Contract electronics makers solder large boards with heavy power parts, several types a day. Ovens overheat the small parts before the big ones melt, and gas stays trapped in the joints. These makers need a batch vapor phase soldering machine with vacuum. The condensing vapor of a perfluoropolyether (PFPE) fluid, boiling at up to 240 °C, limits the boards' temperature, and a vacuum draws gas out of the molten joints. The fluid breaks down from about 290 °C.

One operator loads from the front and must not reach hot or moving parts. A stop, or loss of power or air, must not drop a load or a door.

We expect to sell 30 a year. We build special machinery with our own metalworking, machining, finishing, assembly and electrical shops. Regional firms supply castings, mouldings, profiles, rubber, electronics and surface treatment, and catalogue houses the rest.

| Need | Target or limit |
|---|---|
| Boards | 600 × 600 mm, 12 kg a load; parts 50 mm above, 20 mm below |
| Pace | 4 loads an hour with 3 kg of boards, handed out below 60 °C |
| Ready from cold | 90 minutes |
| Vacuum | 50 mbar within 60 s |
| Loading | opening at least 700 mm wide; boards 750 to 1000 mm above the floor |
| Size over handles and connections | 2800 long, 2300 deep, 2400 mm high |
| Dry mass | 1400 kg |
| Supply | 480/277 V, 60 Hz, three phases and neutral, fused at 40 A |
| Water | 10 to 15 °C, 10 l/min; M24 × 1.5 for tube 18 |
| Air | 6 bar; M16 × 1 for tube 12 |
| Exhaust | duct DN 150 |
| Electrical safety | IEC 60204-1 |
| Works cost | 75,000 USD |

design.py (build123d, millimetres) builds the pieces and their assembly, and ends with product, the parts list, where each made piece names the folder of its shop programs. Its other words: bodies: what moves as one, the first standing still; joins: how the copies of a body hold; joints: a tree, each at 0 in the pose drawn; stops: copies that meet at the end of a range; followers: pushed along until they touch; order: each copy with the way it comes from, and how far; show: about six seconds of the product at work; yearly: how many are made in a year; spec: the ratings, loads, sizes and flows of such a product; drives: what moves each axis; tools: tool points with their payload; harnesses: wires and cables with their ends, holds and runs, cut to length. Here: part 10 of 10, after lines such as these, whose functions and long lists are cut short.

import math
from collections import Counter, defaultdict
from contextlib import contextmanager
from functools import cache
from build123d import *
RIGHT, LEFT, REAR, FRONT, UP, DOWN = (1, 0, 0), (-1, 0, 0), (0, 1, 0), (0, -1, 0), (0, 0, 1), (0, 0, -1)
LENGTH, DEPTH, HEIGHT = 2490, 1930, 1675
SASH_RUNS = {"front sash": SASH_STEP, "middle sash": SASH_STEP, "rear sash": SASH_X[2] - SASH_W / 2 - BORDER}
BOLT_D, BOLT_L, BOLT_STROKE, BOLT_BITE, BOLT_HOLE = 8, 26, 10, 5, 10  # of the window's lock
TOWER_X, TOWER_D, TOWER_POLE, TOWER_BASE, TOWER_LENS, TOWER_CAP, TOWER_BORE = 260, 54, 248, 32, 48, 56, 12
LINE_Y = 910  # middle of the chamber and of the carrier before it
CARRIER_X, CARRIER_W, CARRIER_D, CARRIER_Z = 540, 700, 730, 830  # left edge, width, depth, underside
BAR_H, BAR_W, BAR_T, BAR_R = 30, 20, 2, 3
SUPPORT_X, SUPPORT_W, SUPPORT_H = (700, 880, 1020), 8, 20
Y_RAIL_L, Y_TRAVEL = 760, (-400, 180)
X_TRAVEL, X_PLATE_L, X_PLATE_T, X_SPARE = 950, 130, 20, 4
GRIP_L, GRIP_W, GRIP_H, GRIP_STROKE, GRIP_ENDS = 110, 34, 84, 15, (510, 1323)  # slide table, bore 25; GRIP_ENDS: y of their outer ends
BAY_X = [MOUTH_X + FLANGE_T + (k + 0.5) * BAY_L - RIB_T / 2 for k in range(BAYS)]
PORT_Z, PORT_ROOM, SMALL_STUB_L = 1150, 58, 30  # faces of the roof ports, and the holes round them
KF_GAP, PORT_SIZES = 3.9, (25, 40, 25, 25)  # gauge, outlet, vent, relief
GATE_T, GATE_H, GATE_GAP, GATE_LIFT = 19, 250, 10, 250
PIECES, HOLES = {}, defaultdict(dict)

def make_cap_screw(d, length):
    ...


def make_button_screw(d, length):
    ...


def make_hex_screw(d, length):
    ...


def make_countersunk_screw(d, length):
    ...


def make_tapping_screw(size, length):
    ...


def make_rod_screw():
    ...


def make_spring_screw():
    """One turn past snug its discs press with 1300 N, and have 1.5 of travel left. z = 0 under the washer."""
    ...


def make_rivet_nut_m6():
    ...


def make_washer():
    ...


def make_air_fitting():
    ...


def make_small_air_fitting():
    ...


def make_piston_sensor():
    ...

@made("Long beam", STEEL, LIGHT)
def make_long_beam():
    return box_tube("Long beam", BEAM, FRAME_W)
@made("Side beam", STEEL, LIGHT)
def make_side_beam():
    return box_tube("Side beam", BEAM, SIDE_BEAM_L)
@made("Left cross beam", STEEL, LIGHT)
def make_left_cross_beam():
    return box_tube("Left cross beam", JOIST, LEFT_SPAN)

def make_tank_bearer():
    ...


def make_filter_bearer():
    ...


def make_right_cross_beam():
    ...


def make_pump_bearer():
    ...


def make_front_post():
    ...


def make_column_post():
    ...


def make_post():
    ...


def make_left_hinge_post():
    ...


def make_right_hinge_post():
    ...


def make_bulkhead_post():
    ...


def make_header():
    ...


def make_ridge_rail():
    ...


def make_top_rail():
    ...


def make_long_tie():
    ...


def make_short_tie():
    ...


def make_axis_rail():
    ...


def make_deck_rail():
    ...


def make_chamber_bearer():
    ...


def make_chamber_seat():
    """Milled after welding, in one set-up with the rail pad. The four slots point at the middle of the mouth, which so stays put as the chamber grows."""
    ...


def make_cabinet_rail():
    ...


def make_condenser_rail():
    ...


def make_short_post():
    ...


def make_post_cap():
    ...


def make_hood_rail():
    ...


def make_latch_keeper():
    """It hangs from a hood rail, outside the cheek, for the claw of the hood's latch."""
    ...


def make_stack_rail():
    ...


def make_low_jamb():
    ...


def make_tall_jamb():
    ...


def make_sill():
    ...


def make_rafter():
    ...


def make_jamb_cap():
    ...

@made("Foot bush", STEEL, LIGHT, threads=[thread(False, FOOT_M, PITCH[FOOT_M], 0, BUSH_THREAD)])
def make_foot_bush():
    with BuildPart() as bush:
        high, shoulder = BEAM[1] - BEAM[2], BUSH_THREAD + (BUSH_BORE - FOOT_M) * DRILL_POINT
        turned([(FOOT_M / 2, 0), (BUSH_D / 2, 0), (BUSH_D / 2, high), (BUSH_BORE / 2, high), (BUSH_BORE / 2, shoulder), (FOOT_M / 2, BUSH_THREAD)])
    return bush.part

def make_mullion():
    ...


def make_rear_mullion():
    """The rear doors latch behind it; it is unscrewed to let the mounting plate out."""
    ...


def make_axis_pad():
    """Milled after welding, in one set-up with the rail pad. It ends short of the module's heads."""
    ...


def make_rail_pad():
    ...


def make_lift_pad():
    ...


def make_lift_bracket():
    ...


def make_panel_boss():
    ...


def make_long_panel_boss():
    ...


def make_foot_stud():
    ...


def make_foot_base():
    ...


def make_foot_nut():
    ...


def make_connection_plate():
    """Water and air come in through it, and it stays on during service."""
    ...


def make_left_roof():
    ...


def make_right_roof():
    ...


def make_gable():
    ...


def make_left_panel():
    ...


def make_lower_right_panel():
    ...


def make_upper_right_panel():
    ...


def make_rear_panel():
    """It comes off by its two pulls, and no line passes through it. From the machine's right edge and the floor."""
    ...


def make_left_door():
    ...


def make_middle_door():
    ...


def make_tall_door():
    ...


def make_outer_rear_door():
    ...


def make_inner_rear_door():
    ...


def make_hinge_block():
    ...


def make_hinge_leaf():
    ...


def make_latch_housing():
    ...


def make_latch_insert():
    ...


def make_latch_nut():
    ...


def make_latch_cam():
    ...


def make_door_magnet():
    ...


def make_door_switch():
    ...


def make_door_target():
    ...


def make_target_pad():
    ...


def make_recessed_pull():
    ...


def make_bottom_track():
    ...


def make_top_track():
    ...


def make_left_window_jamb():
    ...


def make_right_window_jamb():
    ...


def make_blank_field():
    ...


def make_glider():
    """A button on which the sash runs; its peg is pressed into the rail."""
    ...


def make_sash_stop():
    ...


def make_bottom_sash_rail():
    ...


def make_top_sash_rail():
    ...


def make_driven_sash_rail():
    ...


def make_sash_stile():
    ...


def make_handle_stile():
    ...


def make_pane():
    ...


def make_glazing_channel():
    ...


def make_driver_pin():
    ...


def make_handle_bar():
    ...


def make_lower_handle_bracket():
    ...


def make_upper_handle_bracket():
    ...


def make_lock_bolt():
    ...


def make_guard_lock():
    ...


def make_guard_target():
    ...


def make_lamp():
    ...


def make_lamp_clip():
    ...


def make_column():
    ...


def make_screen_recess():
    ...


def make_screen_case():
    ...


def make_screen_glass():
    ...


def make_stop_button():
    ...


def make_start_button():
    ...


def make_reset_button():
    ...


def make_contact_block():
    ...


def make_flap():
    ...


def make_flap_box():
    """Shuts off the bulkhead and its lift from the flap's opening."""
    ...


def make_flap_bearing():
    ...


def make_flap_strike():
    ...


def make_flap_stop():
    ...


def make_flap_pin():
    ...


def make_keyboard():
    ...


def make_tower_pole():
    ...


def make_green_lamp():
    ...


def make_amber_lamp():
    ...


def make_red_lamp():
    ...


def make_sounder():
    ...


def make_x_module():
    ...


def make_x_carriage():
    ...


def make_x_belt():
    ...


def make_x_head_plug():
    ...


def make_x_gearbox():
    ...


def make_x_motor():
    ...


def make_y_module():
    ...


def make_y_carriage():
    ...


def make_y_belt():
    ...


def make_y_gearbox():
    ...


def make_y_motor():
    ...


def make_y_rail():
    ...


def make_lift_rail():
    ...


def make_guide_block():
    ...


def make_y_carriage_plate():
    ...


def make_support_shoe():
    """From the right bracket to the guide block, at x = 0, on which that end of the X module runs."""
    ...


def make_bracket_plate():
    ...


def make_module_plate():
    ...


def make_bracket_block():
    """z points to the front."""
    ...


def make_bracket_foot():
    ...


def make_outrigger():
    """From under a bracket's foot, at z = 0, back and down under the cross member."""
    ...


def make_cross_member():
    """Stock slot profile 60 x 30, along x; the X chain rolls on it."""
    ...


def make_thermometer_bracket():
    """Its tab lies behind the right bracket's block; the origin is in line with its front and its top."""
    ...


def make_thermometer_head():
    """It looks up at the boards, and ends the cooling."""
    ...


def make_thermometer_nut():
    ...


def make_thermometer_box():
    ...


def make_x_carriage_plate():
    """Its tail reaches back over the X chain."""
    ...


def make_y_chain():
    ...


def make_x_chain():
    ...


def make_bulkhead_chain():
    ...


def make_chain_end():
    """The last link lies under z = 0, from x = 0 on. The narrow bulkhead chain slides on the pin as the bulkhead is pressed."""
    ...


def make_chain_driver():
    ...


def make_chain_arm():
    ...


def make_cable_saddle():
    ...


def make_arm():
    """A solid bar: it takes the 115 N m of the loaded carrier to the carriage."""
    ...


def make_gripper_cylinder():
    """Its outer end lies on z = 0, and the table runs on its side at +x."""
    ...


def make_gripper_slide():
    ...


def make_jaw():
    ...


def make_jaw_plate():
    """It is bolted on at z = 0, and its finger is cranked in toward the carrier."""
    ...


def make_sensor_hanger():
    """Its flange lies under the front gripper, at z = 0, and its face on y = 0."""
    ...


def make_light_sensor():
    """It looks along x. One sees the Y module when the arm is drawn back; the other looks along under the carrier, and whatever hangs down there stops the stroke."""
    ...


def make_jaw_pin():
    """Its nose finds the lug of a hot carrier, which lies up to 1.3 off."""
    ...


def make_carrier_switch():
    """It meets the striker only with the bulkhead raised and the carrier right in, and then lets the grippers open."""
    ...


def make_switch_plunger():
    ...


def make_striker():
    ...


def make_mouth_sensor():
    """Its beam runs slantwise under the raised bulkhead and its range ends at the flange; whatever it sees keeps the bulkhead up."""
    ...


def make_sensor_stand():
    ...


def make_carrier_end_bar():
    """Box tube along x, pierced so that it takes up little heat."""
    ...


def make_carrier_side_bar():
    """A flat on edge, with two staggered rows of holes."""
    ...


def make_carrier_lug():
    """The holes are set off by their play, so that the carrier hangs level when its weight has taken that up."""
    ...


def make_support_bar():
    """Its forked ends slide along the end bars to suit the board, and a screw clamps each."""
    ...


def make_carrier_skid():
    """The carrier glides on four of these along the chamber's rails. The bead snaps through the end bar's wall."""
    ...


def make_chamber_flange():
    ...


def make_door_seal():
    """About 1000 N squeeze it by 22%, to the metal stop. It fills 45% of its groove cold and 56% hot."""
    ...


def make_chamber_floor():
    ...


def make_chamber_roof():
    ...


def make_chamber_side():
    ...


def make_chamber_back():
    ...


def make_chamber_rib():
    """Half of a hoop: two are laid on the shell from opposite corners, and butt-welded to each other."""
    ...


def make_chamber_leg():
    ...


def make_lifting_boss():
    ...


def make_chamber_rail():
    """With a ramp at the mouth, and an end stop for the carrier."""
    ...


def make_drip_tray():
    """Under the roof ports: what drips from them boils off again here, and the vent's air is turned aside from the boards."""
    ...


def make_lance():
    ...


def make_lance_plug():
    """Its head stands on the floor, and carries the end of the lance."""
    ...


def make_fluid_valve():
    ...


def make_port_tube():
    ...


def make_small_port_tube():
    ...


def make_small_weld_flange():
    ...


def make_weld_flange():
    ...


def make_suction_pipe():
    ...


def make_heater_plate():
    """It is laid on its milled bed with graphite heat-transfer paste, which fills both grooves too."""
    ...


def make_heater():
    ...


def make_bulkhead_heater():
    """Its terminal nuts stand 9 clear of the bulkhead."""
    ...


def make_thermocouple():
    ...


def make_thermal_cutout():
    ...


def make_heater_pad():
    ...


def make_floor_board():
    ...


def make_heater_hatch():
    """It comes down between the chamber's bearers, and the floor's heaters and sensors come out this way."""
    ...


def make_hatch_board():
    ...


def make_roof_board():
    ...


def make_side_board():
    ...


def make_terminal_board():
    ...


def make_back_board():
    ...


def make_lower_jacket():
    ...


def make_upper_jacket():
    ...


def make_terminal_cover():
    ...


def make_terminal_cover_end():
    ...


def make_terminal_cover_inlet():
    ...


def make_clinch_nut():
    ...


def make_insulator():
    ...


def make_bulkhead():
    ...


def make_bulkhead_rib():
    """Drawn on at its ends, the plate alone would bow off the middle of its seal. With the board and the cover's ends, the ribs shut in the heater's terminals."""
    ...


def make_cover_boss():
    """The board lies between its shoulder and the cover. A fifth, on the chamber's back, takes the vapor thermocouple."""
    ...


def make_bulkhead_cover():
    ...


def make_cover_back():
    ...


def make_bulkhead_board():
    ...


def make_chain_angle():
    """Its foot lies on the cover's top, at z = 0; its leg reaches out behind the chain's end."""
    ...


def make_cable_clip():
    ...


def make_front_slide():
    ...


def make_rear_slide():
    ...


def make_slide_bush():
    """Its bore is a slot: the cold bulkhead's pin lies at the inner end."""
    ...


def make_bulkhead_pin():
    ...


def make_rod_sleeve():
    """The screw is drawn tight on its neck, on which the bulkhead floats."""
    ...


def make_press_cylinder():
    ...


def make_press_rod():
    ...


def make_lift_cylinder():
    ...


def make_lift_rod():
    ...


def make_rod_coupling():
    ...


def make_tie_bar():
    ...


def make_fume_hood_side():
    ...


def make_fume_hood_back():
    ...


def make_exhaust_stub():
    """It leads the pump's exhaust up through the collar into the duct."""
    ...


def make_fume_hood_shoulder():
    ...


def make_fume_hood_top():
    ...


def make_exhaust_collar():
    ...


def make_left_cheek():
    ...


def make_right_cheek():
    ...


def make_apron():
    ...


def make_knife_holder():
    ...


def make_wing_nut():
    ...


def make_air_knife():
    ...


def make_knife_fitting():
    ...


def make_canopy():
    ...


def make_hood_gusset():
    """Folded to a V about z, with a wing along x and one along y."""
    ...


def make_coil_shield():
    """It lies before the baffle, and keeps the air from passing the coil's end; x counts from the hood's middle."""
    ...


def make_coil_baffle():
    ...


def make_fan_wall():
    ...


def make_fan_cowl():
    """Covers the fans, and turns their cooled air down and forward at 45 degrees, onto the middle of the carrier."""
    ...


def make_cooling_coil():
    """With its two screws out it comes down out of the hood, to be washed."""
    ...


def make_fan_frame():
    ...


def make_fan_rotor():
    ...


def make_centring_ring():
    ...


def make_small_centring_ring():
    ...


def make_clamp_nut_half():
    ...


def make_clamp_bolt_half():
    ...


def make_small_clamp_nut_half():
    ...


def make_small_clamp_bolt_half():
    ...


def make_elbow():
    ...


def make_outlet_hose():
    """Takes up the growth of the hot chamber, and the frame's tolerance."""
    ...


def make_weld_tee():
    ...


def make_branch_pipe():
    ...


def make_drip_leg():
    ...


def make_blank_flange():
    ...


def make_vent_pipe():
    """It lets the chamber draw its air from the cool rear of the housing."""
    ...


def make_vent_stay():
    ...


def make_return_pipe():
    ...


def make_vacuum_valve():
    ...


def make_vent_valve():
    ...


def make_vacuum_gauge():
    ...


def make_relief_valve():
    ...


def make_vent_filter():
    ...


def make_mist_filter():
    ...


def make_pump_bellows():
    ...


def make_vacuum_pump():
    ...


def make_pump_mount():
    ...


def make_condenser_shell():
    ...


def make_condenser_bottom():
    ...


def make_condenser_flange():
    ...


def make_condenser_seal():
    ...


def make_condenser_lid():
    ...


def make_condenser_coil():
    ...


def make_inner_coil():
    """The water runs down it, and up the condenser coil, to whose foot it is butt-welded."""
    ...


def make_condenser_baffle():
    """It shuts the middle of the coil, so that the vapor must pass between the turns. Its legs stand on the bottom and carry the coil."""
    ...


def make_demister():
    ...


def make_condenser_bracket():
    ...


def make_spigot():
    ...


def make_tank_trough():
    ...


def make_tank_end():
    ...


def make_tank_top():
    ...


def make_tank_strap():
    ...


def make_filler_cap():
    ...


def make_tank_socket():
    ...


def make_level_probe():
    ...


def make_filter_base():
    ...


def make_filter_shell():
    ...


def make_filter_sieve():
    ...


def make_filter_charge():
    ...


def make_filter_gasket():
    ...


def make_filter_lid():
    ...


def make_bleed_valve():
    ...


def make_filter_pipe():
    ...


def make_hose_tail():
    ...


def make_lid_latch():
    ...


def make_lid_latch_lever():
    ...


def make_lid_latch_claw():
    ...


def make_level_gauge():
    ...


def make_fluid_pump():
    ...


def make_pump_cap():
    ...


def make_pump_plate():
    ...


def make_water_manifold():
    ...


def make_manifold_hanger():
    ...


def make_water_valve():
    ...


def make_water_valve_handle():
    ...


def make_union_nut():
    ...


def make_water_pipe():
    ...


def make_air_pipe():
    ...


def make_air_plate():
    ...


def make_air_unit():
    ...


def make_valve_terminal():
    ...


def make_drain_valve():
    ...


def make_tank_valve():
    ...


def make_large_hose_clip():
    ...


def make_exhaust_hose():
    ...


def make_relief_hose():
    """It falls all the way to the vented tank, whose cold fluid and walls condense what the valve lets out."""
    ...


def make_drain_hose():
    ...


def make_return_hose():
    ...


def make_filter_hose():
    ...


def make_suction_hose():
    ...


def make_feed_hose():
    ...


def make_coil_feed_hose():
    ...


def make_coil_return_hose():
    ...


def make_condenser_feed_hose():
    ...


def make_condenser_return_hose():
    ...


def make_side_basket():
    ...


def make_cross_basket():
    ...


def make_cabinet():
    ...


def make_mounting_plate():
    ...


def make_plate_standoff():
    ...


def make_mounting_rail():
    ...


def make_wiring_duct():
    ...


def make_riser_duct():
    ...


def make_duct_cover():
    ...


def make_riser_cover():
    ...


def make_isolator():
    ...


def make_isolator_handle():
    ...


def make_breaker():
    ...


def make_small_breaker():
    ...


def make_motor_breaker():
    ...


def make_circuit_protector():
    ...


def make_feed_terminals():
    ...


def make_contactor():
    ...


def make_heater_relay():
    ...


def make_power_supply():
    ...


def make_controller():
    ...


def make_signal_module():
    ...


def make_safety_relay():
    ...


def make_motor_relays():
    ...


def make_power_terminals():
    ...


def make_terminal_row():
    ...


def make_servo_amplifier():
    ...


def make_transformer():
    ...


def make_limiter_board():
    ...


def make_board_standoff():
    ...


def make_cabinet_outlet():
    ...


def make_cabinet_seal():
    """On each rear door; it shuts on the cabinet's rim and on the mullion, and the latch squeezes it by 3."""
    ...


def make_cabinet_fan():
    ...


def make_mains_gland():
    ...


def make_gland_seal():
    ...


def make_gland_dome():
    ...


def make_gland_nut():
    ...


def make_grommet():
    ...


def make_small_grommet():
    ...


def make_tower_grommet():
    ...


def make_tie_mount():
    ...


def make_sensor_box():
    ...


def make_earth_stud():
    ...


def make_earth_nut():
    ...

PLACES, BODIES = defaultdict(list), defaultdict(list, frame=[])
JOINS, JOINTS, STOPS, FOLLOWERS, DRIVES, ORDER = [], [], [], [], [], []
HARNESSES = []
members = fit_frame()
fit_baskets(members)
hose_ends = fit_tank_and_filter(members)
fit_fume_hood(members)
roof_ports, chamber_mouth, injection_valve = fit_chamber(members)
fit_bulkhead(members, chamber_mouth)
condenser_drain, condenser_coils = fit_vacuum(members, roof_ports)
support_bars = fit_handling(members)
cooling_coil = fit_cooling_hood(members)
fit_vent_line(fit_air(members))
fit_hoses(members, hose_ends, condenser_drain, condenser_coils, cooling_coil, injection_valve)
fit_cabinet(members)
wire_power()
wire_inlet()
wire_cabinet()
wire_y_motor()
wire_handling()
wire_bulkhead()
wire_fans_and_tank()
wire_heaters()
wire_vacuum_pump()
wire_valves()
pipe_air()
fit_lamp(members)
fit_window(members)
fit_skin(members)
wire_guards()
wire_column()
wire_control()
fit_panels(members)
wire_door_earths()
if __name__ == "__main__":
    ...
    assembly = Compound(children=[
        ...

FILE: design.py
        *[at * make_earth_stud() for at in PLACES["Earth stud"]],  # Earth stud
        *[at * make_tank_bearer() for at in PLACES["Tank bearer"]],  # Tank bearer
        *[at * make_filter_bearer() for at in PLACES["Filter bearer"]],  # Filter bearer
        *[at * make_right_cross_beam() for at in PLACES["Right cross beam"]],  # Right cross beam
        *[at * make_pump_bearer() for at in PLACES["Pump bearer"]],  # Pump bearer
        *[at * make_front_post() for at in PLACES["Front post"]],  # Front post
        *[at * make_column_post() for at in PLACES["Column post"]],  # Column post
        *[at * make_post() for at in PLACES["Post"]],  # Post
        PLACES["Left hinge post"][0] * make_left_hinge_post(),  # Left hinge post-1
        PLACES["Right hinge post"][0] * make_right_hinge_post(),  # Right hinge post-1
        PLACES["Bulkhead post"][0] * make_bulkhead_post(),  # Bulkhead post-1
        PLACES["Short post"][0] * make_short_post(),  # Short post-1
        PLACES["Post cap"][0] * make_post_cap(),  # Post cap-1
        PLACES["Axis rail"][0] * make_axis_rail(),  # Axis rail-1
        PLACES["Axis pad"][0] * make_axis_pad(),  # Axis pad-1
        *[at * make_deck_rail() for at in PLACES["Deck rail"]],  # Deck rail
        *[at * make_chamber_bearer() for at in PLACES["Chamber bearer"]],  # Chamber bearer
        *[at * make_chamber_seat() for at in PLACES["Chamber seat"]],  # Chamber seat
        PLACES["Rail pad"][0] * make_rail_pad(),  # Rail pad-1
        *[at * make_cabinet_rail() for at in PLACES["Cabinet rail"]],  # Cabinet rail
        PLACES["Condenser rail"][0] * make_condenser_rail(),  # Condenser rail-1
        *[at * make_lift_pad() for at in PLACES["Lift pad"]],  # Lift pad
        *[at * make_lift_bracket() for at in PLACES["Lift bracket"]],  # Lift bracket
        PLACES["Manifold hanger"][0] * make_manifold_hanger(),  # Manifold hanger-1
        PLACES["Header"][0] * make_header(),  # Header-1
        PLACES["Ridge rail"][0] * make_ridge_rail(),  # Ridge rail-1
        *[at * make_top_rail() for at in PLACES["Top rail"]],  # Top rail
        *[at * make_long_tie() for at in PLACES["Long tie"]],  # Long tie
        *[at * make_short_tie() for at in PLACES["Short tie"]],  # Short tie
        *[at * make_rafter() for at in PLACES["Rafter"]],  # Rafter
        *[at * make_hood_rail() for at in PLACES["Hood rail"]],  # Hood rail
        *[at * make_panel_boss() for at in PLACES["Panel boss"]],  # Panel boss
        *[at * make_latch_keeper() for at in PLACES["Latch keeper"]],  # Latch keeper
        *[at * make_stack_rail() for at in PLACES["Stack rail"]],  # Stack rail
        *[at * make_low_jamb() for at in PLACES["Low jamb"]],  # Low jamb
        PLACES["Tall jamb"][0] * make_tall_jamb(),  # Tall jamb-1
        PLACES["Mullion"][0] * make_mullion(),  # Mullion-1
        PLACES["Sill"][0] * make_sill(),  # Sill-1
        *[at * make_jamb_cap() for at in PLACES["Jamb cap"]],  # Jamb cap
        *[at * make_long_panel_boss() for at in PLACES["Long panel boss"]],  # Long panel boss
        *[at * make_foot_stud() for at in PLACES["Foot stud"]],  # Foot stud
        *[at * make_foot_base() for at in PLACES["Foot base"]],  # Foot base
        *[at * make_foot_nut() for at in PLACES["Foot nut"]],  # Foot nut
        *[at * make_side_basket() for at in PLACES["Side basket"]],  # Side basket
        *[at * make_cap_screw(5, 12) for at in PLACES["Cap screw M5x12"]],  # Cap screw M5x12
        *[at * make_cross_basket() for at in PLACES["Cross basket"]],  # Cross basket
        *[at * make_tapping_screw(6, 16) for at in PLACES["Tapping screw 6.3x16"]],  # Tapping screw 6.3x16
        *[at * make_rivet_nut_m6() for at in PLACES["Rivet nut M6"]],  # Rivet nut M6
        PLACES["Tank trough"][0] * make_tank_trough(),  # Tank trough-1
        *[at * make_tank_end() for at in PLACES["Tank end"]],  # Tank end
        *[at * make_spigot() for at in PLACES["Spigot"]],  # Spigot
        *[at * make_tank_valve() for at in PLACES["Tank valve"]],  # Tank valve
        *[at * make_tank_strap() for at in PLACES["Tank strap"]],  # Tank strap
        PLACES["Tank top"][0] * make_tank_top(),  # Tank top-1
        *[at * make_small_port_tube() for at in PLACES["Small port tube"]],  # Small port tube
        PLACES["Tank socket"][0] * make_tank_socket(),  # Tank socket-1
        PLACES["Level probe"][0] * make_level_probe(),  # Level probe-1
        PLACES["Filler cap"][0] * make_filler_cap(),  # Filler cap-1
        PLACES["Drain valve"][0] * make_drain_valve(),  # Drain valve-1
        *[at * make_cap_screw(6, 16) for at in PLACES["Cap screw M6x16"]],  # Cap screw M6x16
        PLACES["Filter base"][0] * make_filter_base(),  # Filter base-1
        PLACES["Filter shell"][0] * make_filter_shell(),  # Filter shell-1
        PLACES["Filter sieve"][0] * make_filter_sieve(),  # Filter sieve-1
        PLACES["Level gauge"][0] * make_level_gauge(),  # Level gauge-1
        PLACES["Filter charge"][0] * make_filter_charge(),  # Filter charge-1
        PLACES["Filter lid"][0] * make_filter_lid(),  # Filter lid-1
        PLACES["Filter pipe"][0] * make_filter_pipe(),  # Filter pipe-1
        PLACES["Hose tail"][0] * make_hose_tail(),  # Hose tail-1
        PLACES["Filter gasket"][0] * make_filter_gasket(),  # Filter gasket-1
        PLACES["Bleed valve"][0] * make_bleed_valve(),  # Bleed valve-1
        *[at * make_lid_latch() for at in PLACES["Lid latch"]],  # Lid latch
        *[at * make_lid_latch_lever() for at in PLACES["Lid latch lever"]],  # Lid latch lever
        *[at * make_lid_latch_claw() for at in PLACES["Lid latch claw"]],  # Lid latch claw
        *[at * make_fluid_pump() for at in PLACES["Fluid pump"]],  # Fluid pump
        *[at * make_pump_cap() for at in PLACES["Pump cap"]],  # Pump cap
        PLACES["Pump plate"][0] * make_pump_plate(),  # Pump plate-1
        PLACES["Fume hood side"][0] * make_fume_hood_side(),  # Fume hood side-1
        *[at * make_fume_hood_shoulder() for at in PLACES["Fume hood shoulder"]],  # Fume hood shoulder
        PLACES["Fume hood back"][0] * make_fume_hood_back(),  # Fume hood back-1
        PLACES["Exhaust stub"][0] * make_exhaust_stub(),  # Exhaust stub-1
        PLACES["Fume hood top"][0] * make_fume_hood_top(),  # Fume hood top-1
        PLACES["Exhaust collar"][0] * make_exhaust_collar(),  # Exhaust collar-1
        *[at * make_tapping_screw(5, 13) for at in PLACES["Tapping screw 4.8x13"]],  # Tapping screw 4.8x13
        *[at * make_insulator() for at in PLACES["Insulator"]],  # Insulator
        PLACES["Chamber floor"][0] * make_chamber_floor(),  # Chamber floor-1
        *[at * make_chamber_rail() for at in PLACES["Chamber rail"]],  # Chamber rail
        *[at * make_chamber_side() for at in PLACES["Chamber side"]],  # Chamber side
        PLACES["Chamber roof"][0] * make_chamber_roof(),  # Chamber roof-1
        *[at * make_small_weld_flange() for at in PLACES["Small weld flange"]],  # Small weld flange
        *[at * make_port_tube() for at in PLACES["Port tube"]],  # Port tube
        *[at * make_weld_flange() for at in PLACES["Weld flange"]],  # Weld flange
        PLACES["Drip tray"][0] * make_drip_tray(),  # Drip tray-1
        PLACES["Chamber flange"][0] * make_chamber_flange(),  # Chamber flange-1
        *[at * make_chamber_rib() for at in PLACES["Chamber rib"]],  # Chamber rib
        PLACES["Chamber back"][0] * make_chamber_back(),  # Chamber back-1
        PLACES["Lance"][0] * make_lance(),  # Lance-1
        PLACES["Lance plug"][0] * make_lance_plug(),  # Lance plug-1
        *[at * make_cover_boss() for at in PLACES["Cover boss"]],  # Cover boss
        *[at * make_chamber_leg() for at in PLACES["Chamber leg"]],  # Chamber leg
        *[at * make_lifting_boss() for at in PLACES["Lifting boss"]],  # Lifting boss
        *[at * make_heater_pad() for at in PLACES["Heater pad"]],  # Heater pad
        *[at * make_heater() for at in PLACES["Heater"]],  # Heater
        *[at * make_heater_plate() for at in PLACES["Heater plate"]],  # Heater plate
        *[at * make_spring_screw() for at in PLACES["Spring screw"]],  # Spring screw
        *[at * make_thermal_cutout() for at in PLACES["Thermal cutout"]],  # Thermal cutout
        *[at * make_thermocouple() for at in PLACES["Thermocouple"]],  # Thermocouple
        *[at * make_cap_screw(4, 8) for at in PLACES["Cap screw M4x8"]],  # Cap screw M4x8
        PLACES["Floor board"][0] * make_floor_board(),  # Floor board-1
        PLACES["Roof board"][0] * make_roof_board(),  # Roof board-1
        PLACES["Back board"][0] * make_back_board(),  # Back board-1
        PLACES["Side board"][0] * make_side_board(),  # Side board-1
        PLACES["Terminal board"][0] * make_terminal_board(),  # Terminal board-1
        PLACES["Lower jacket"][0] * make_lower_jacket(),  # Lower jacket-1
        *[at * make_clinch_nut() for at in PLACES["Clinch nut"]],  # Clinch nut
        PLACES["Upper jacket"][0] * make_upper_jacket(),  # Upper jacket-1
        PLACES["Heater hatch"][0] * make_heater_hatch(),  # Heater hatch-1
        PLACES["Hatch board"][0] * make_hatch_board(),  # Hatch board-1
        PLACES["Terminal cover"][0] * make_terminal_cover(),  # Terminal cover-1
        PLACES["Terminal cover end"][0] * make_terminal_cover_end(),  # Terminal cover end-1
        PLACES["Terminal cover inlet"][0] * make_terminal_cover_inlet(),  # Terminal cover inlet-1
        *[at * make_small_grommet() for at in PLACES["Small grommet"]],  # Small grommet
        *[at * make_hex_screw(8, 20) for at in PLACES["Hex screw M8x20"]],  # Hex screw M8x20
        PLACES["Door seal"][0] * make_door_seal(),  # Door seal-1
        *[at * make_fluid_valve() for at in PLACES["Fluid valve"]],  # Fluid valve
        *[at * make_lift_cylinder() for at in PLACES["Lift cylinder"]],  # Lift cylinder
        *[at * make_lift_rod() for at in PLACES["Lift rod"]],  # Lift rod
        *[at * make_cap_screw(8, 25) for at in PLACES["Cap screw M8x25"]],  # Cap screw M8x25
        *[at * make_air_fitting() for at in PLACES["Air fitting"]],  # Air fitting
        *[at * make_rod_coupling() for at in PLACES["Rod coupling"]],  # Rod coupling
        *[at * make_lift_rail() for at in PLACES["Lift rail"]],  # Lift rail
        *[at * make_cap_screw(4, 16) for at in PLACES["Cap screw M4x16"]],  # Cap screw M4x16
        *[at * make_guide_block() for at in PLACES["Guide block"]],  # Guide block
        PLACES["Front slide"][0] * make_front_slide(),  # Front slide-1
        *[at * make_slide_bush() for at in PLACES["Slide bush"]],  # Slide bush
        *[at * make_press_cylinder() for at in PLACES["Press cylinder"]],  # Press cylinder
        *[at * make_press_rod() for at in PLACES["Press rod"]],  # Press rod
        *[at * make_small_air_fitting() for at in PLACES["Small air fitting"]],  # Small air fitting
        *[at * make_piston_sensor() for at in PLACES["Piston sensor"]],  # Piston sensor
        *[at * make_cap_screw(4, 12) for at in PLACES["Cap screw M4x12"]],  # Cap screw M4x12
        PLACES["Rear slide"][0] * make_rear_slide(),  # Rear slide-1
        *[at * make_rod_sleeve() for at in PLACES["Rod sleeve"]],  # Rod sleeve
        PLACES["Bulkhead"][0] * make_bulkhead(),  # Bulkhead-1
        *[at * make_bulkhead_rib() for at in PLACES["Bulkhead rib"]],  # Bulkhead rib
        PLACES["Bulkhead heater"][0] * make_bulkhead_heater(),  # Bulkhead heater-1
        *[at * make_bulkhead_pin() for at in PLACES["Bulkhead pin"]],  # Bulkhead pin
        *[at * make_rod_screw() for at in PLACES["Flange screw M10x55"]],  # Flange screw M10x55
        PLACES["Bulkhead board"][0] * make_bulkhead_board(),  # Bulkhead board-1
        PLACES["Bulkhead cover"][0] * make_bulkhead_cover(),  # Bulkhead cover-1
        PLACES["Cover back"][0] * make_cover_back(),  # Cover back-1
        PLACES["Striker"][0] * make_striker(),  # Striker-1
        PLACES["Cable clip"][0] * make_cable_clip(),  # Cable clip-1
        *[at * make_button_screw(6, 10) for at in PLACES["Button screw M6x10"]],  # Button screw M6x10
        PLACES["Chain angle"][0] * make_chain_angle(),  # Chain angle-1
        *[at * make_chain_end() for at in PLACES["Chain end"]],  # Chain end
        PLACES["Tie bar"][0] * make_tie_bar(),  # Tie bar-1
        *[at * make_cap_screw(6, 40) for at in PLACES["Cap screw M6x40"]],  # Cap screw M6x40
        PLACES["Bulkhead chain"][0] * make_bulkhead_chain(),  # Bulkhead chain-1
        *[at * make_button_screw(6, 16) for at in PLACES["Button screw M6x16"]],  # Button screw M6x16
        *[at * make_small_centring_ring() for at in PLACES["Small centring ring"]],  # Small centring ring
        PLACES["Vacuum gauge"][0] * make_vacuum_gauge(),  # Vacuum gauge-1
        *[at * make_small_clamp_bolt_half() for at in PLACES["Small clamp bolt half"]],  # Small clamp bolt half

        *[at * make_small_clamp_nut_half() for at in PLACES["Small clamp nut half"]],  # Small clamp nut half
        PLACES["Vent valve"][0] * make_vent_valve(),  # Vent valve-1
        PLACES["Relief valve"][0] * make_relief_valve(),  # Relief valve-1
        *[at * make_centring_ring() for at in PLACES["Centring ring"]],  # Centring ring
        *[at * make_vacuum_valve() for at in PLACES["Vacuum valve"]],  # Vacuum valve
        *[at * make_clamp_bolt_half() for at in PLACES["Clamp bolt half"]],  # Clamp bolt half
        *[at * make_clamp_nut_half() for at in PLACES["Clamp nut half"]],  # Clamp nut half
        PLACES["Outlet hose"][0] * make_outlet_hose(),  # Outlet hose-1
        PLACES["Weld tee"][0] * make_weld_tee(),  # Weld tee-1
        PLACES["Branch pipe"][0] * make_branch_pipe(),  # Branch pipe-1
        PLACES["Drip leg"][0] * make_drip_leg(),  # Drip leg-1
        PLACES["Blank flange"][0] * make_blank_flange(),  # Blank flange-1
        PLACES["Elbow"][0] * make_elbow(),  # Elbow-1
        PLACES["Condenser shell"][0] * make_condenser_shell(),  # Condenser shell-1
        PLACES["Condenser bottom"][0] * make_condenser_bottom(),  # Condenser bottom-1
        PLACES["Condenser flange"][0] * make_condenser_flange(),  # Condenser flange-1
        PLACES["Condenser bracket"][0] * make_condenser_bracket(),  # Condenser bracket-1
        PLACES["Suction pipe"][0] * make_suction_pipe(),  # Suction pipe-1
        PLACES["Demister"][0] * make_demister(),  # Demister-1
        PLACES["Condenser seal"][0] * make_condenser_seal(),  # Condenser seal-1
        PLACES["Condenser lid"][0] * make_condenser_lid(),  # Condenser lid-1
        PLACES["Inner coil"][0] * make_inner_coil(),  # Inner coil-1
        PLACES["Condenser coil"][0] * make_condenser_coil(),  # Condenser coil-1
        PLACES["Condenser baffle"][0] * make_condenser_baffle(),  # Condenser baffle-1
        *[at * make_cap_screw(6, 20) for at in PLACES["Cap screw M6x20"]],  # Cap screw M6x20
        *[at * make_cap_screw(6, 12) for at in PLACES["Cap screw M6x12"]],  # Cap screw M6x12
        PLACES["Vacuum pump"][0] * make_vacuum_pump(),  # Vacuum pump-1
        PLACES["Mist filter"][0] * make_mist_filter(),  # Mist filter-1
        PLACES["Pump bellows"][0] * make_pump_bellows(),  # Pump bellows-1
        *[at * make_pump_mount() for at in PLACES["Pump mount"]],  # Pump mount
        *[at * make_cap_screw(8, 12) for at in PLACES["Cap screw M8x12"]],  # Cap screw M8x12
        PLACES["Y module"][0] * make_y_module(),  # Y module-1
        PLACES["Y carriage"][0] * make_y_carriage(),  # Y carriage-1
        PLACES["Y motor"][0] * make_y_motor(),  # Y motor-1
        PLACES["Y belt"][0] * make_y_belt(),  # Y belt-1
        PLACES["Y gearbox"][0] * make_y_gearbox(),  # Y gearbox-1
        PLACES["Y rail"][0] * make_y_rail(),  # Y rail-1
        PLACES["Y chain"][0] * make_y_chain(),  # Y chain-1
        PLACES["Support shoe"][0] * make_support_shoe(),  # Support shoe-1
        PLACES["X module"][0] * make_x_module(),  # X module-1
        PLACES["X carriage"][0] * make_x_carriage(),  # X carriage-1
        PLACES["X motor"][0] * make_x_motor(),  # X motor-1
        PLACES["X head plug"][0] * make_x_head_plug(),  # X head plug-1
        PLACES["X belt"][0] * make_x_belt(),  # X belt-1
        PLACES["X gearbox"][0] * make_x_gearbox(),  # X gearbox-1
        PLACES["Y carriage plate"][0] * make_y_carriage_plate(),  # Y carriage plate-1
        *[at * make_module_plate() for at in PLACES["Module plate"]],  # Module plate
        PLACES["Bracket plate"][0] * make_bracket_plate(),  # Bracket plate-1
        *[at * make_bracket_block() for at in PLACES["Bracket block"]],  # Bracket block
        *[at * make_bracket_foot() for at in PLACES["Bracket foot"]],  # Bracket foot
        *[at * make_outrigger() for at in PLACES["Outrigger"]],  # Outrigger
        PLACES["Thermometer bracket"][0] * make_thermometer_bracket(),  # Thermometer bracket-1
        PLACES["Thermometer head"][0] * make_thermometer_head(),  # Thermometer head-1
        PLACES["Thermometer nut"][0] * make_thermometer_nut(),  # Thermometer nut-1
        PLACES["Thermometer box"][0] * make_thermometer_box(),  # Thermometer box-1
        PLACES["Cross member"][0] * make_cross_member(),  # Cross member-1
        PLACES["X chain"][0] * make_x_chain(),  # X chain-1
        PLACES["Chain arm"][0] * make_chain_arm(),  # Chain arm-1
        PLACES["Cable saddle"][0] * make_cable_saddle(),  # Cable saddle-1
        PLACES["Chain driver"][0] * make_chain_driver(),  # Chain driver-1
        PLACES["X carriage plate"][0] * make_x_carriage_plate(),  # X carriage plate-1
        *[at * make_cap_screw(5, 50) for at in PLACES["Cap screw M5x50"]],  # Cap screw M5x50
        *[at * make_cap_screw(6, 25) for at in PLACES["Cap screw M6x25"]],  # Cap screw M6x25
        PLACES["Arm"][0] * make_arm(),  # Arm-1
        *[at * make_gripper_cylinder() for at in PLACES["Gripper cylinder"]],  # Gripper cylinder
        *[at * make_gripper_slide() for at in PLACES["Gripper slide"]],  # Gripper slide
        PLACES["Sensor hanger"][0] * make_sensor_hanger(),  # Sensor hanger-1
        *[at * make_light_sensor() for at in PLACES["Light sensor"]],  # Light sensor
        *[at * make_cap_screw(3, 12) for at in PLACES["Cap screw M3x12"]],  # Cap screw M3x12
        PLACES["Sensor box"][0] * make_sensor_box(),  # Sensor box-1
        PLACES["Carrier switch"][0] * make_carrier_switch(),  # Carrier switch-1
        PLACES["Switch plunger"][0] * make_switch_plunger(),  # Switch plunger-1
        *[at * make_jaw() for at in PLACES["Jaw"]],  # Jaw
        *[at * make_jaw_plate() for at in PLACES["Jaw plate"]],  # Jaw plate
        *[at * make_jaw_pin() for at in PLACES["Jaw pin"]],  # Jaw pin
        *[at * make_washer() for at in PLACES["Washer"]],  # Washer
        *[at * make_carrier_end_bar() for at in PLACES["Carrier end bar"]],  # Carrier end bar
        *[at * make_carrier_side_bar() for at in PLACES["Carrier side bar"]],  # Carrier side bar
        *[at * make_carrier_lug() for at in PLACES["Carrier lug"]],  # Carrier lug
        *[at * make_carrier_skid() for at in PLACES["Carrier skid"]],  # Carrier skid
        *[at * make_support_bar() for at in PLACES["Support bar"]],  # Support bar
        PLACES["Sensor stand"][0] * make_sensor_stand(),  # Sensor stand-1
        PLACES["Mouth sensor"][0] * make_mouth_sensor(),  # Mouth sensor-1
        PLACES["Apron"][0] * make_apron(),  # Apron-1
        PLACES["Left cheek"][0] * make_left_cheek(),  # Left cheek-1
        PLACES["Right cheek"][0] * make_right_cheek(),  # Right cheek-1
        PLACES["Fan wall"][0] * make_fan_wall(),  # Fan wall-1
        PLACES["Canopy"][0] * make_canopy(),  # Canopy-1
        *[at * make_hood_gusset() for at in PLACES["Hood gusset"]],  # Hood gusset
        PLACES["Coil baffle"][0] * make_coil_baffle(),  # Coil baffle-1
        *[at * make_coil_shield() for at in PLACES["Coil shield"]],  # Coil shield
        *[at * make_fan_frame() for at in PLACES["Fan frame"]],  # Fan frame
        *[at * make_fan_rotor() for at in PLACES["Fan rotor"]],  # Fan rotor
        PLACES["Fan cowl"][0] * make_fan_cowl(),  # Fan cowl-1
        PLACES["Cooling coil"][0] * make_cooling_coil(),  # Cooling coil-1
        PLACES["Knife holder"][0] * make_knife_holder(),  # Knife holder-1
        PLACES["Air knife"][0] * make_air_knife(),  # Air knife-1
        PLACES["Knife fitting"][0] * make_knife_fitting(),  # Knife fitting-1
        *[at * make_wing_nut() for at in PLACES["Wing nut"]],  # Wing nut
        PLACES["Air plate"][0] * make_air_plate(),  # Air plate-1
        PLACES["Air unit"][0] * make_air_unit(),  # Air unit-1
        PLACES["Valve terminal"][0] * make_valve_terminal(),  # Valve terminal-1
        PLACES["Air pipe"][0] * make_air_pipe(),  # Air pipe-1
        PLACES["Vent pipe"][0] * make_vent_pipe(),  # Vent pipe-1
        PLACES["Vent stay"][0] * make_vent_stay(),  # Vent stay-1
        PLACES["Vent filter"][0] * make_vent_filter(),  # Vent filter-1
        PLACES["Water manifold"][0] * make_water_manifold(),  # Water manifold-1
        *[at * make_water_valve() for at in PLACES["Water valve"]],  # Water valve
        *[at * make_water_valve_handle() for at in PLACES["Water valve handle"]],  # Water valve handle
        *[at * make_water_pipe() for at in PLACES["Water pipe"]],  # Water pipe
        PLACES["Return pipe"][0] * make_return_pipe(),  # Return pipe-1
        PLACES["Drain hose"][0] * make_drain_hose(),  # Drain hose-1
        PLACES["Return hose"][0] * make_return_hose(),  # Return hose-1
        PLACES["Filter hose"][0] * make_filter_hose(),  # Filter hose-1
        PLACES["Suction hose"][0] * make_suction_hose(),  # Suction hose-1
        PLACES["Feed hose"][0] * make_feed_hose(),  # Feed hose-1
        PLACES["Coil feed hose"][0] * make_coil_feed_hose(),  # Coil feed hose-1
        PLACES["Coil return hose"][0] * make_coil_return_hose(),  # Coil return hose-1
        PLACES["Condenser feed hose"][0] * make_condenser_feed_hose(),  # Condenser feed hose-1
        PLACES["Condenser return hose"][0] * make_condenser_return_hose(),  # Condenser return hose-1
        PLACES["Exhaust hose"][0] * make_exhaust_hose(),  # Exhaust hose-1
        *[at * make_large_hose_clip() for at in PLACES["Large hose clip"]],  # Large hose clip
        PLACES["Relief hose"][0] * make_relief_hose(),  # Relief hose-1
        PLACES["Cabinet"][0] * make_cabinet(),  # Cabinet-1
        *[at * make_earth_nut() for at in PLACES["Earth nut"]],  # Earth nut
        *[at * make_plate_standoff() for at in PLACES["Plate standoff"]],  # Plate standoff
        PLACES["Mounting plate"][0] * make_mounting_plate(),  # Mounting plate-1
        *[at * make_wiring_duct() for at in PLACES["Wiring duct"]],  # Wiring duct
        *[at * make_riser_duct() for at in PLACES["Riser duct"]],  # Riser duct
        *[at * make_mounting_rail() for at in PLACES["Mounting rail"]],  # Mounting rail
        PLACES["Isolator"][0] * make_isolator(),  # Isolator-1
        PLACES["Isolator handle"][0] * make_isolator_handle(),  # Isolator handle-1
        *[at * make_contactor() for at in PLACES["Contactor"]],  # Contactor
        *[at * make_breaker() for at in PLACES["Breaker"]],  # Breaker
        PLACES["Motor breaker"][0] * make_motor_breaker(),  # Motor breaker-1
        *[at * make_small_breaker() for at in PLACES["Small breaker"]],  # Small breaker
        PLACES["Power supply"][0] * make_power_supply(),  # Power supply-1
        PLACES["Motor relays"][0] * make_motor_relays(),  # Motor relays-1
        *[at * make_heater_relay() for at in PLACES["Heater relay"]],  # Heater relay
        *[at * make_safety_relay() for at in PLACES["Safety relay"]],  # Safety relay
        *[at * make_signal_module() for at in PLACES["Signal module"]],  # Signal module
        PLACES["Controller"][0] * make_controller(),  # Controller-1
        PLACES["Circuit protector"][0] * make_circuit_protector(),  # Circuit protector-1
        PLACES["Feed terminals"][0] * make_feed_terminals(),  # Feed terminals-1
        PLACES["Power terminals"][0] * make_power_terminals(),  # Power terminals-1
        *[at * make_terminal_row() for at in PLACES["Terminal row"]],  # Terminal row
        PLACES["Transformer"][0] * make_transformer(),  # Transformer-1
        *[at * make_servo_amplifier() for at in PLACES["Servo amplifier"]],  # Servo amplifier
        *[at * make_board_standoff() for at in PLACES["Board standoff"]],  # Board standoff
        PLACES["Limiter board"][0] * make_limiter_board(),  # Limiter board-1
        *[at * make_cap_screw(3, 6) for at in PLACES["Cap screw M3x6"]],  # Cap screw M3x6
        *[at * make_duct_cover() for at in PLACES["Duct cover"]],  # Duct cover
        *[at * make_riser_cover() for at in PLACES["Riser cover"]],  # Riser cover
        PLACES["Cabinet fan"][0] * make_cabinet_fan(),  # Cabinet fan-1
        *[at * make_grommet() for at in PLACES["Grommet"]],  # Grommet
        PLACES["Mains gland"][0] * make_mains_gland(),  # Mains gland-1
        PLACES["Gland seal"][0] * make_gland_seal(),  # Gland seal-1
        PLACES["Gland dome"][0] * make_gland_dome(),  # Gland dome-1
        PLACES["Gland nut"][0] * make_gland_nut(),  # Gland nut-1
        PLACES["Rear mullion"][0] * make_rear_mullion(),  # Rear mullion-1
        *[at * make_tie_mount() for at in PLACES["Tie mount"]],  # Tie mount
        *[at * make_lamp_clip() for at in PLACES["Lamp clip"]],  # Lamp clip
        *[at * make_tapping_screw(4, 19) for at in PLACES["Tapping screw 4.2x19"]],  # Tapping screw 4.2x19
        PLACES["Lamp"][0] * make_lamp(),  # Lamp-1
        PLACES["Bottom track"][0] * make_bottom_track(),  # Bottom track-1
        *[at * make_sash_stop() for at in PLACES["Sash stop"]],  # Sash stop
        PLACES["Blank field"][0] * make_blank_field(),  # Blank field-1
        *[at * make_bottom_sash_rail() for at in PLACES["Bottom sash rail"]],  # Bottom sash rail
        *[at * make_sash_stile() for at in PLACES["Sash stile"]],  # Sash stile
        *[at * make_pane() for at in PLACES["Pane"]],  # Pane
        *[at * make_glazing_channel() for at in PLACES["Glazing channel"]],  # Glazing channel
        *[at * make_driven_sash_rail() for at in PLACES["Driven sash rail"]],  # Driven sash rail
        *[at * make_glider() for at in PLACES["Glider"]],  # Glider
        *[at * make_driver_pin() for at in PLACES["Driver pin"]],  # Driver pin
        PLACES["Handle stile"][0] * make_handle_stile(),  # Handle stile-1
        PLACES["Top sash rail"][0] * make_top_sash_rail(),  # Top sash rail-1
        PLACES["Handle bar"][0] * make_handle_bar(),  # Handle bar-1
        PLACES["Lower handle bracket"][0] * make_lower_handle_bracket(),  # Lower handle bracket-1
        PLACES["Upper handle bracket"][0] * make_upper_handle_bracket(),  # Upper handle bracket-1
        PLACES["Guard target"][0] * make_guard_target(),  # Guard target-1
        *[at * make_countersunk_screw(4, 8) for at in PLACES["Countersunk screw M4x8"]],  # Countersunk screw M4x8
        PLACES["Top track"][0] * make_top_track(),  # Top track-1
        PLACES["Left window jamb"][0] * make_left_window_jamb(),  # Left window jamb-1
        *[at * make_cap_screw(5, 16) for at in PLACES["Cap screw M5x16"]],  # Cap screw M5x16
        PLACES["Right window jamb"][0] * make_right_window_jamb(),  # Right window jamb-1
        PLACES["Guard lock"][0] * make_guard_lock(),  # Guard lock-1
        PLACES["Lock bolt"][0] * make_lock_bolt(),  # Lock bolt-1
        PLACES["Left roof"][0] * make_left_roof(),  # Left roof-1
        *[at * make_gable() for at in PLACES["Gable"]],  # Gable
        PLACES["Right roof"][0] * make_right_roof(),  # Right roof-1
        PLACES["Tower grommet"][0] * make_tower_grommet(),  # Tower grommet-1
        PLACES["Tower pole"][0] * make_tower_pole(),  # Tower pole-1
        PLACES["Green lamp"][0] * make_green_lamp(),  # Green lamp-1
        PLACES["Amber lamp"][0] * make_amber_lamp(),  # Amber lamp-1
        PLACES["Red lamp"][0] * make_red_lamp(),  # Red lamp-1
        PLACES["Sounder"][0] * make_sounder(),  # Sounder-1
        PLACES["Door magnet"][0] * make_door_magnet(),  # Door magnet-1
        *[at * make_door_switch() for at in PLACES["Door switch"]],  # Door switch
        PLACES["Left door"][0] * make_left_door(),  # Left door-1
        *[at * make_hinge_block() for at in PLACES["Hinge block"]],  # Hinge block
        *[at * make_hinge_leaf() for at in PLACES["Hinge leaf"]],  # Hinge leaf
        *[at * make_target_pad() for at in PLACES["Target pad"]],  # Target pad
        *[at * make_door_target() for at in PLACES["Door target"]],  # Door target
        PLACES["Middle door"][0] * make_middle_door(),  # Middle door-1
        *[at * make_latch_housing() for at in PLACES["Latch housing"]],  # Latch housing
        *[at * make_latch_insert() for at in PLACES["Latch insert"]],  # Latch insert
        *[at * make_latch_nut() for at in PLACES["Latch nut"]],  # Latch nut
        *[at * make_latch_cam() for at in PLACES["Latch cam"]],  # Latch cam
        PLACES["Flap box"][0] * make_flap_box(),  # Flap box-1
        PLACES["Column"][0] * make_column(),  # Column-1
        PLACES["Screen recess"][0] * make_screen_recess(),  # Screen recess-1
        PLACES["Flap strike"][0] * make_flap_strike(),  # Flap strike-1
        *[at * make_flap_stop() for at in PLACES["Flap stop"]],  # Flap stop
        *[at * make_flap_bearing() for at in PLACES["Flap bearing"]],  # Flap bearing
        PLACES["Flap"][0] * make_flap(),  # Flap-1
        *[at * make_flap_pin() for at in PLACES["Flap pin"]],  # Flap pin
        PLACES["Keyboard"][0] * make_keyboard(),  # Keyboard-1
        PLACES["Screen case"][0] * make_screen_case(),  # Screen case-1
        PLACES["Screen glass"][0] * make_screen_glass(),  # Screen glass-1
        PLACES["Stop button"][0] * make_stop_button(),  # Stop button-1
        *[at * make_contact_block() for at in PLACES["Contact block"]],  # Contact block
        PLACES["Start button"][0] * make_start_button(),  # Start button-1
        PLACES["Reset button"][0] * make_reset_button(),  # Reset button-1
        PLACES["Tall door"][0] * make_tall_door(),  # Tall door-1
        PLACES["Outer rear door"][0] * make_outer_rear_door(),  # Outer rear door-1
        *[at * make_cabinet_seal() for at in PLACES["Cabinet seal"]],  # Cabinet seal
        PLACES["Cabinet outlet"][0] * make_cabinet_outlet(),  # Cabinet outlet-1
        PLACES["Inner rear door"][0] * make_inner_rear_door(),  # Inner rear door-1
        PLACES["Left panel"][0] * make_left_panel(),  # Left panel-1
        *[at * make_recessed_pull() for at in PLACES["Recessed pull"]],  # Recessed pull
        PLACES["Lower right panel"][0] * make_lower_right_panel(),  # Lower right panel-1
        PLACES["Upper right panel"][0] * make_upper_right_panel(),  # Upper right panel-1
        PLACES["Connection plate"][0] * make_connection_plate(),  # Connection plate-1
        *[at * make_union_nut() for at in PLACES["Union nut"]],  # Union nut
        PLACES["Rear panel"][0] * make_rear_panel(),  # Rear panel-1
    ])

FANS = [f"fan {k + 1}" for k in range(4)]
GRIPPERS = ("front gripper", "rear gripper")

product = {
    "name": "vapor phase vacuum soldering system",
    "yearly": 30,
    "pieces": PIECES,
    "bodies": dict(BODIES),
    "joins": JOINS,
    "joints": JOINTS,
    "stops": STOPS,
    "followers": FOLLOWERS,
    "drives": DRIVES,
    "tools": [{"on": support_bars[1], "at": [SUPPORT_X[1], LINE_Y, CARRIER_Z + BAR_H + 6], "payload_kg": 15}],
    "order": ORDER,
    "harnesses": HARNESSES,
    "show": [
        {"move": {"y axis": Y_TRAVEL[0], "window bolt": BOLT_STROKE}, "seconds": 0.5},
        {"move": SASH_RUNS, "seconds": 0.6},
        {"move": dict.fromkeys(SASH_RUNS, 0), "seconds": 0.6},
        {"move": {"window bolt": 0, "y axis": 0, "bulkhead lift": GATE_LIFT}, "seconds": 0.7},
        {"move": {"x axis": X_TRAVEL}, "seconds": 0.9},
        {"move": dict.fromkeys(GRIPPERS, GRIP_STROKE), "seconds": 0.2},
        {"move": {"x axis": 0, "carrier": X_TRAVEL}, "seconds": 0.6},
        {"move": {"bulkhead lift": 0}, "seconds": 0.4},
        {"move": {"bulkhead press": GATE_GAP}, "seconds": 0.3},
        {"move": {"bulkhead press": 0}, "seconds": 0.3},
        {"move": {"bulkhead lift": GATE_LIFT}, "seconds": 0.4},
        {"move": {"x axis": X_TRAVEL, "carrier": 0}, "seconds": 0.6},
        {"move": dict.fromkeys(GRIPPERS, 0), "seconds": 0.2},
        {"move": {"x axis": 0}, "seconds": 0.8},
        {"move": {"bulkhead lift": 0, "y axis": Y_TRAVEL[1], **dict.fromkeys(FANS, 720)}, "seconds": 0.7},
    ],
    "spec": {
        "size": [LENGTH, None, HEIGHT + TOWER_POLE + TOWER_BASE + 3 * TOWER_LENS + TOWER_CAP],
        "grams": 1050000,
        "volts": 480, "watts": 21000,
        "mates": [*[[port, f"KF{size} flange", [x, LINE_Y, PORT_Z], UP] for port, size, x in zip(roof_ports, PORT_SIZES, BAY_X)],
                  ["Water pipe-1", "M24x1.5"], ["Water pipe-2", "M24x1.5"], ["Air pipe-1", "M16x1"]],
        "vacuum": ["Chamber floor-1", "Chamber roof-1", "Chamber side-1", "Chamber side-2", "Chamber back-1", "Chamber flange-1", "Bulkhead-1", "Condenser shell-1"],
        "mbar": 10,
        "wetted": ["Tank trough-1", "Filter shell-1", "Lance-1", "Condenser shell-1"],
        "meets": ["PFPE", "flux"],
        "range_c": [15, 280],
    },
}
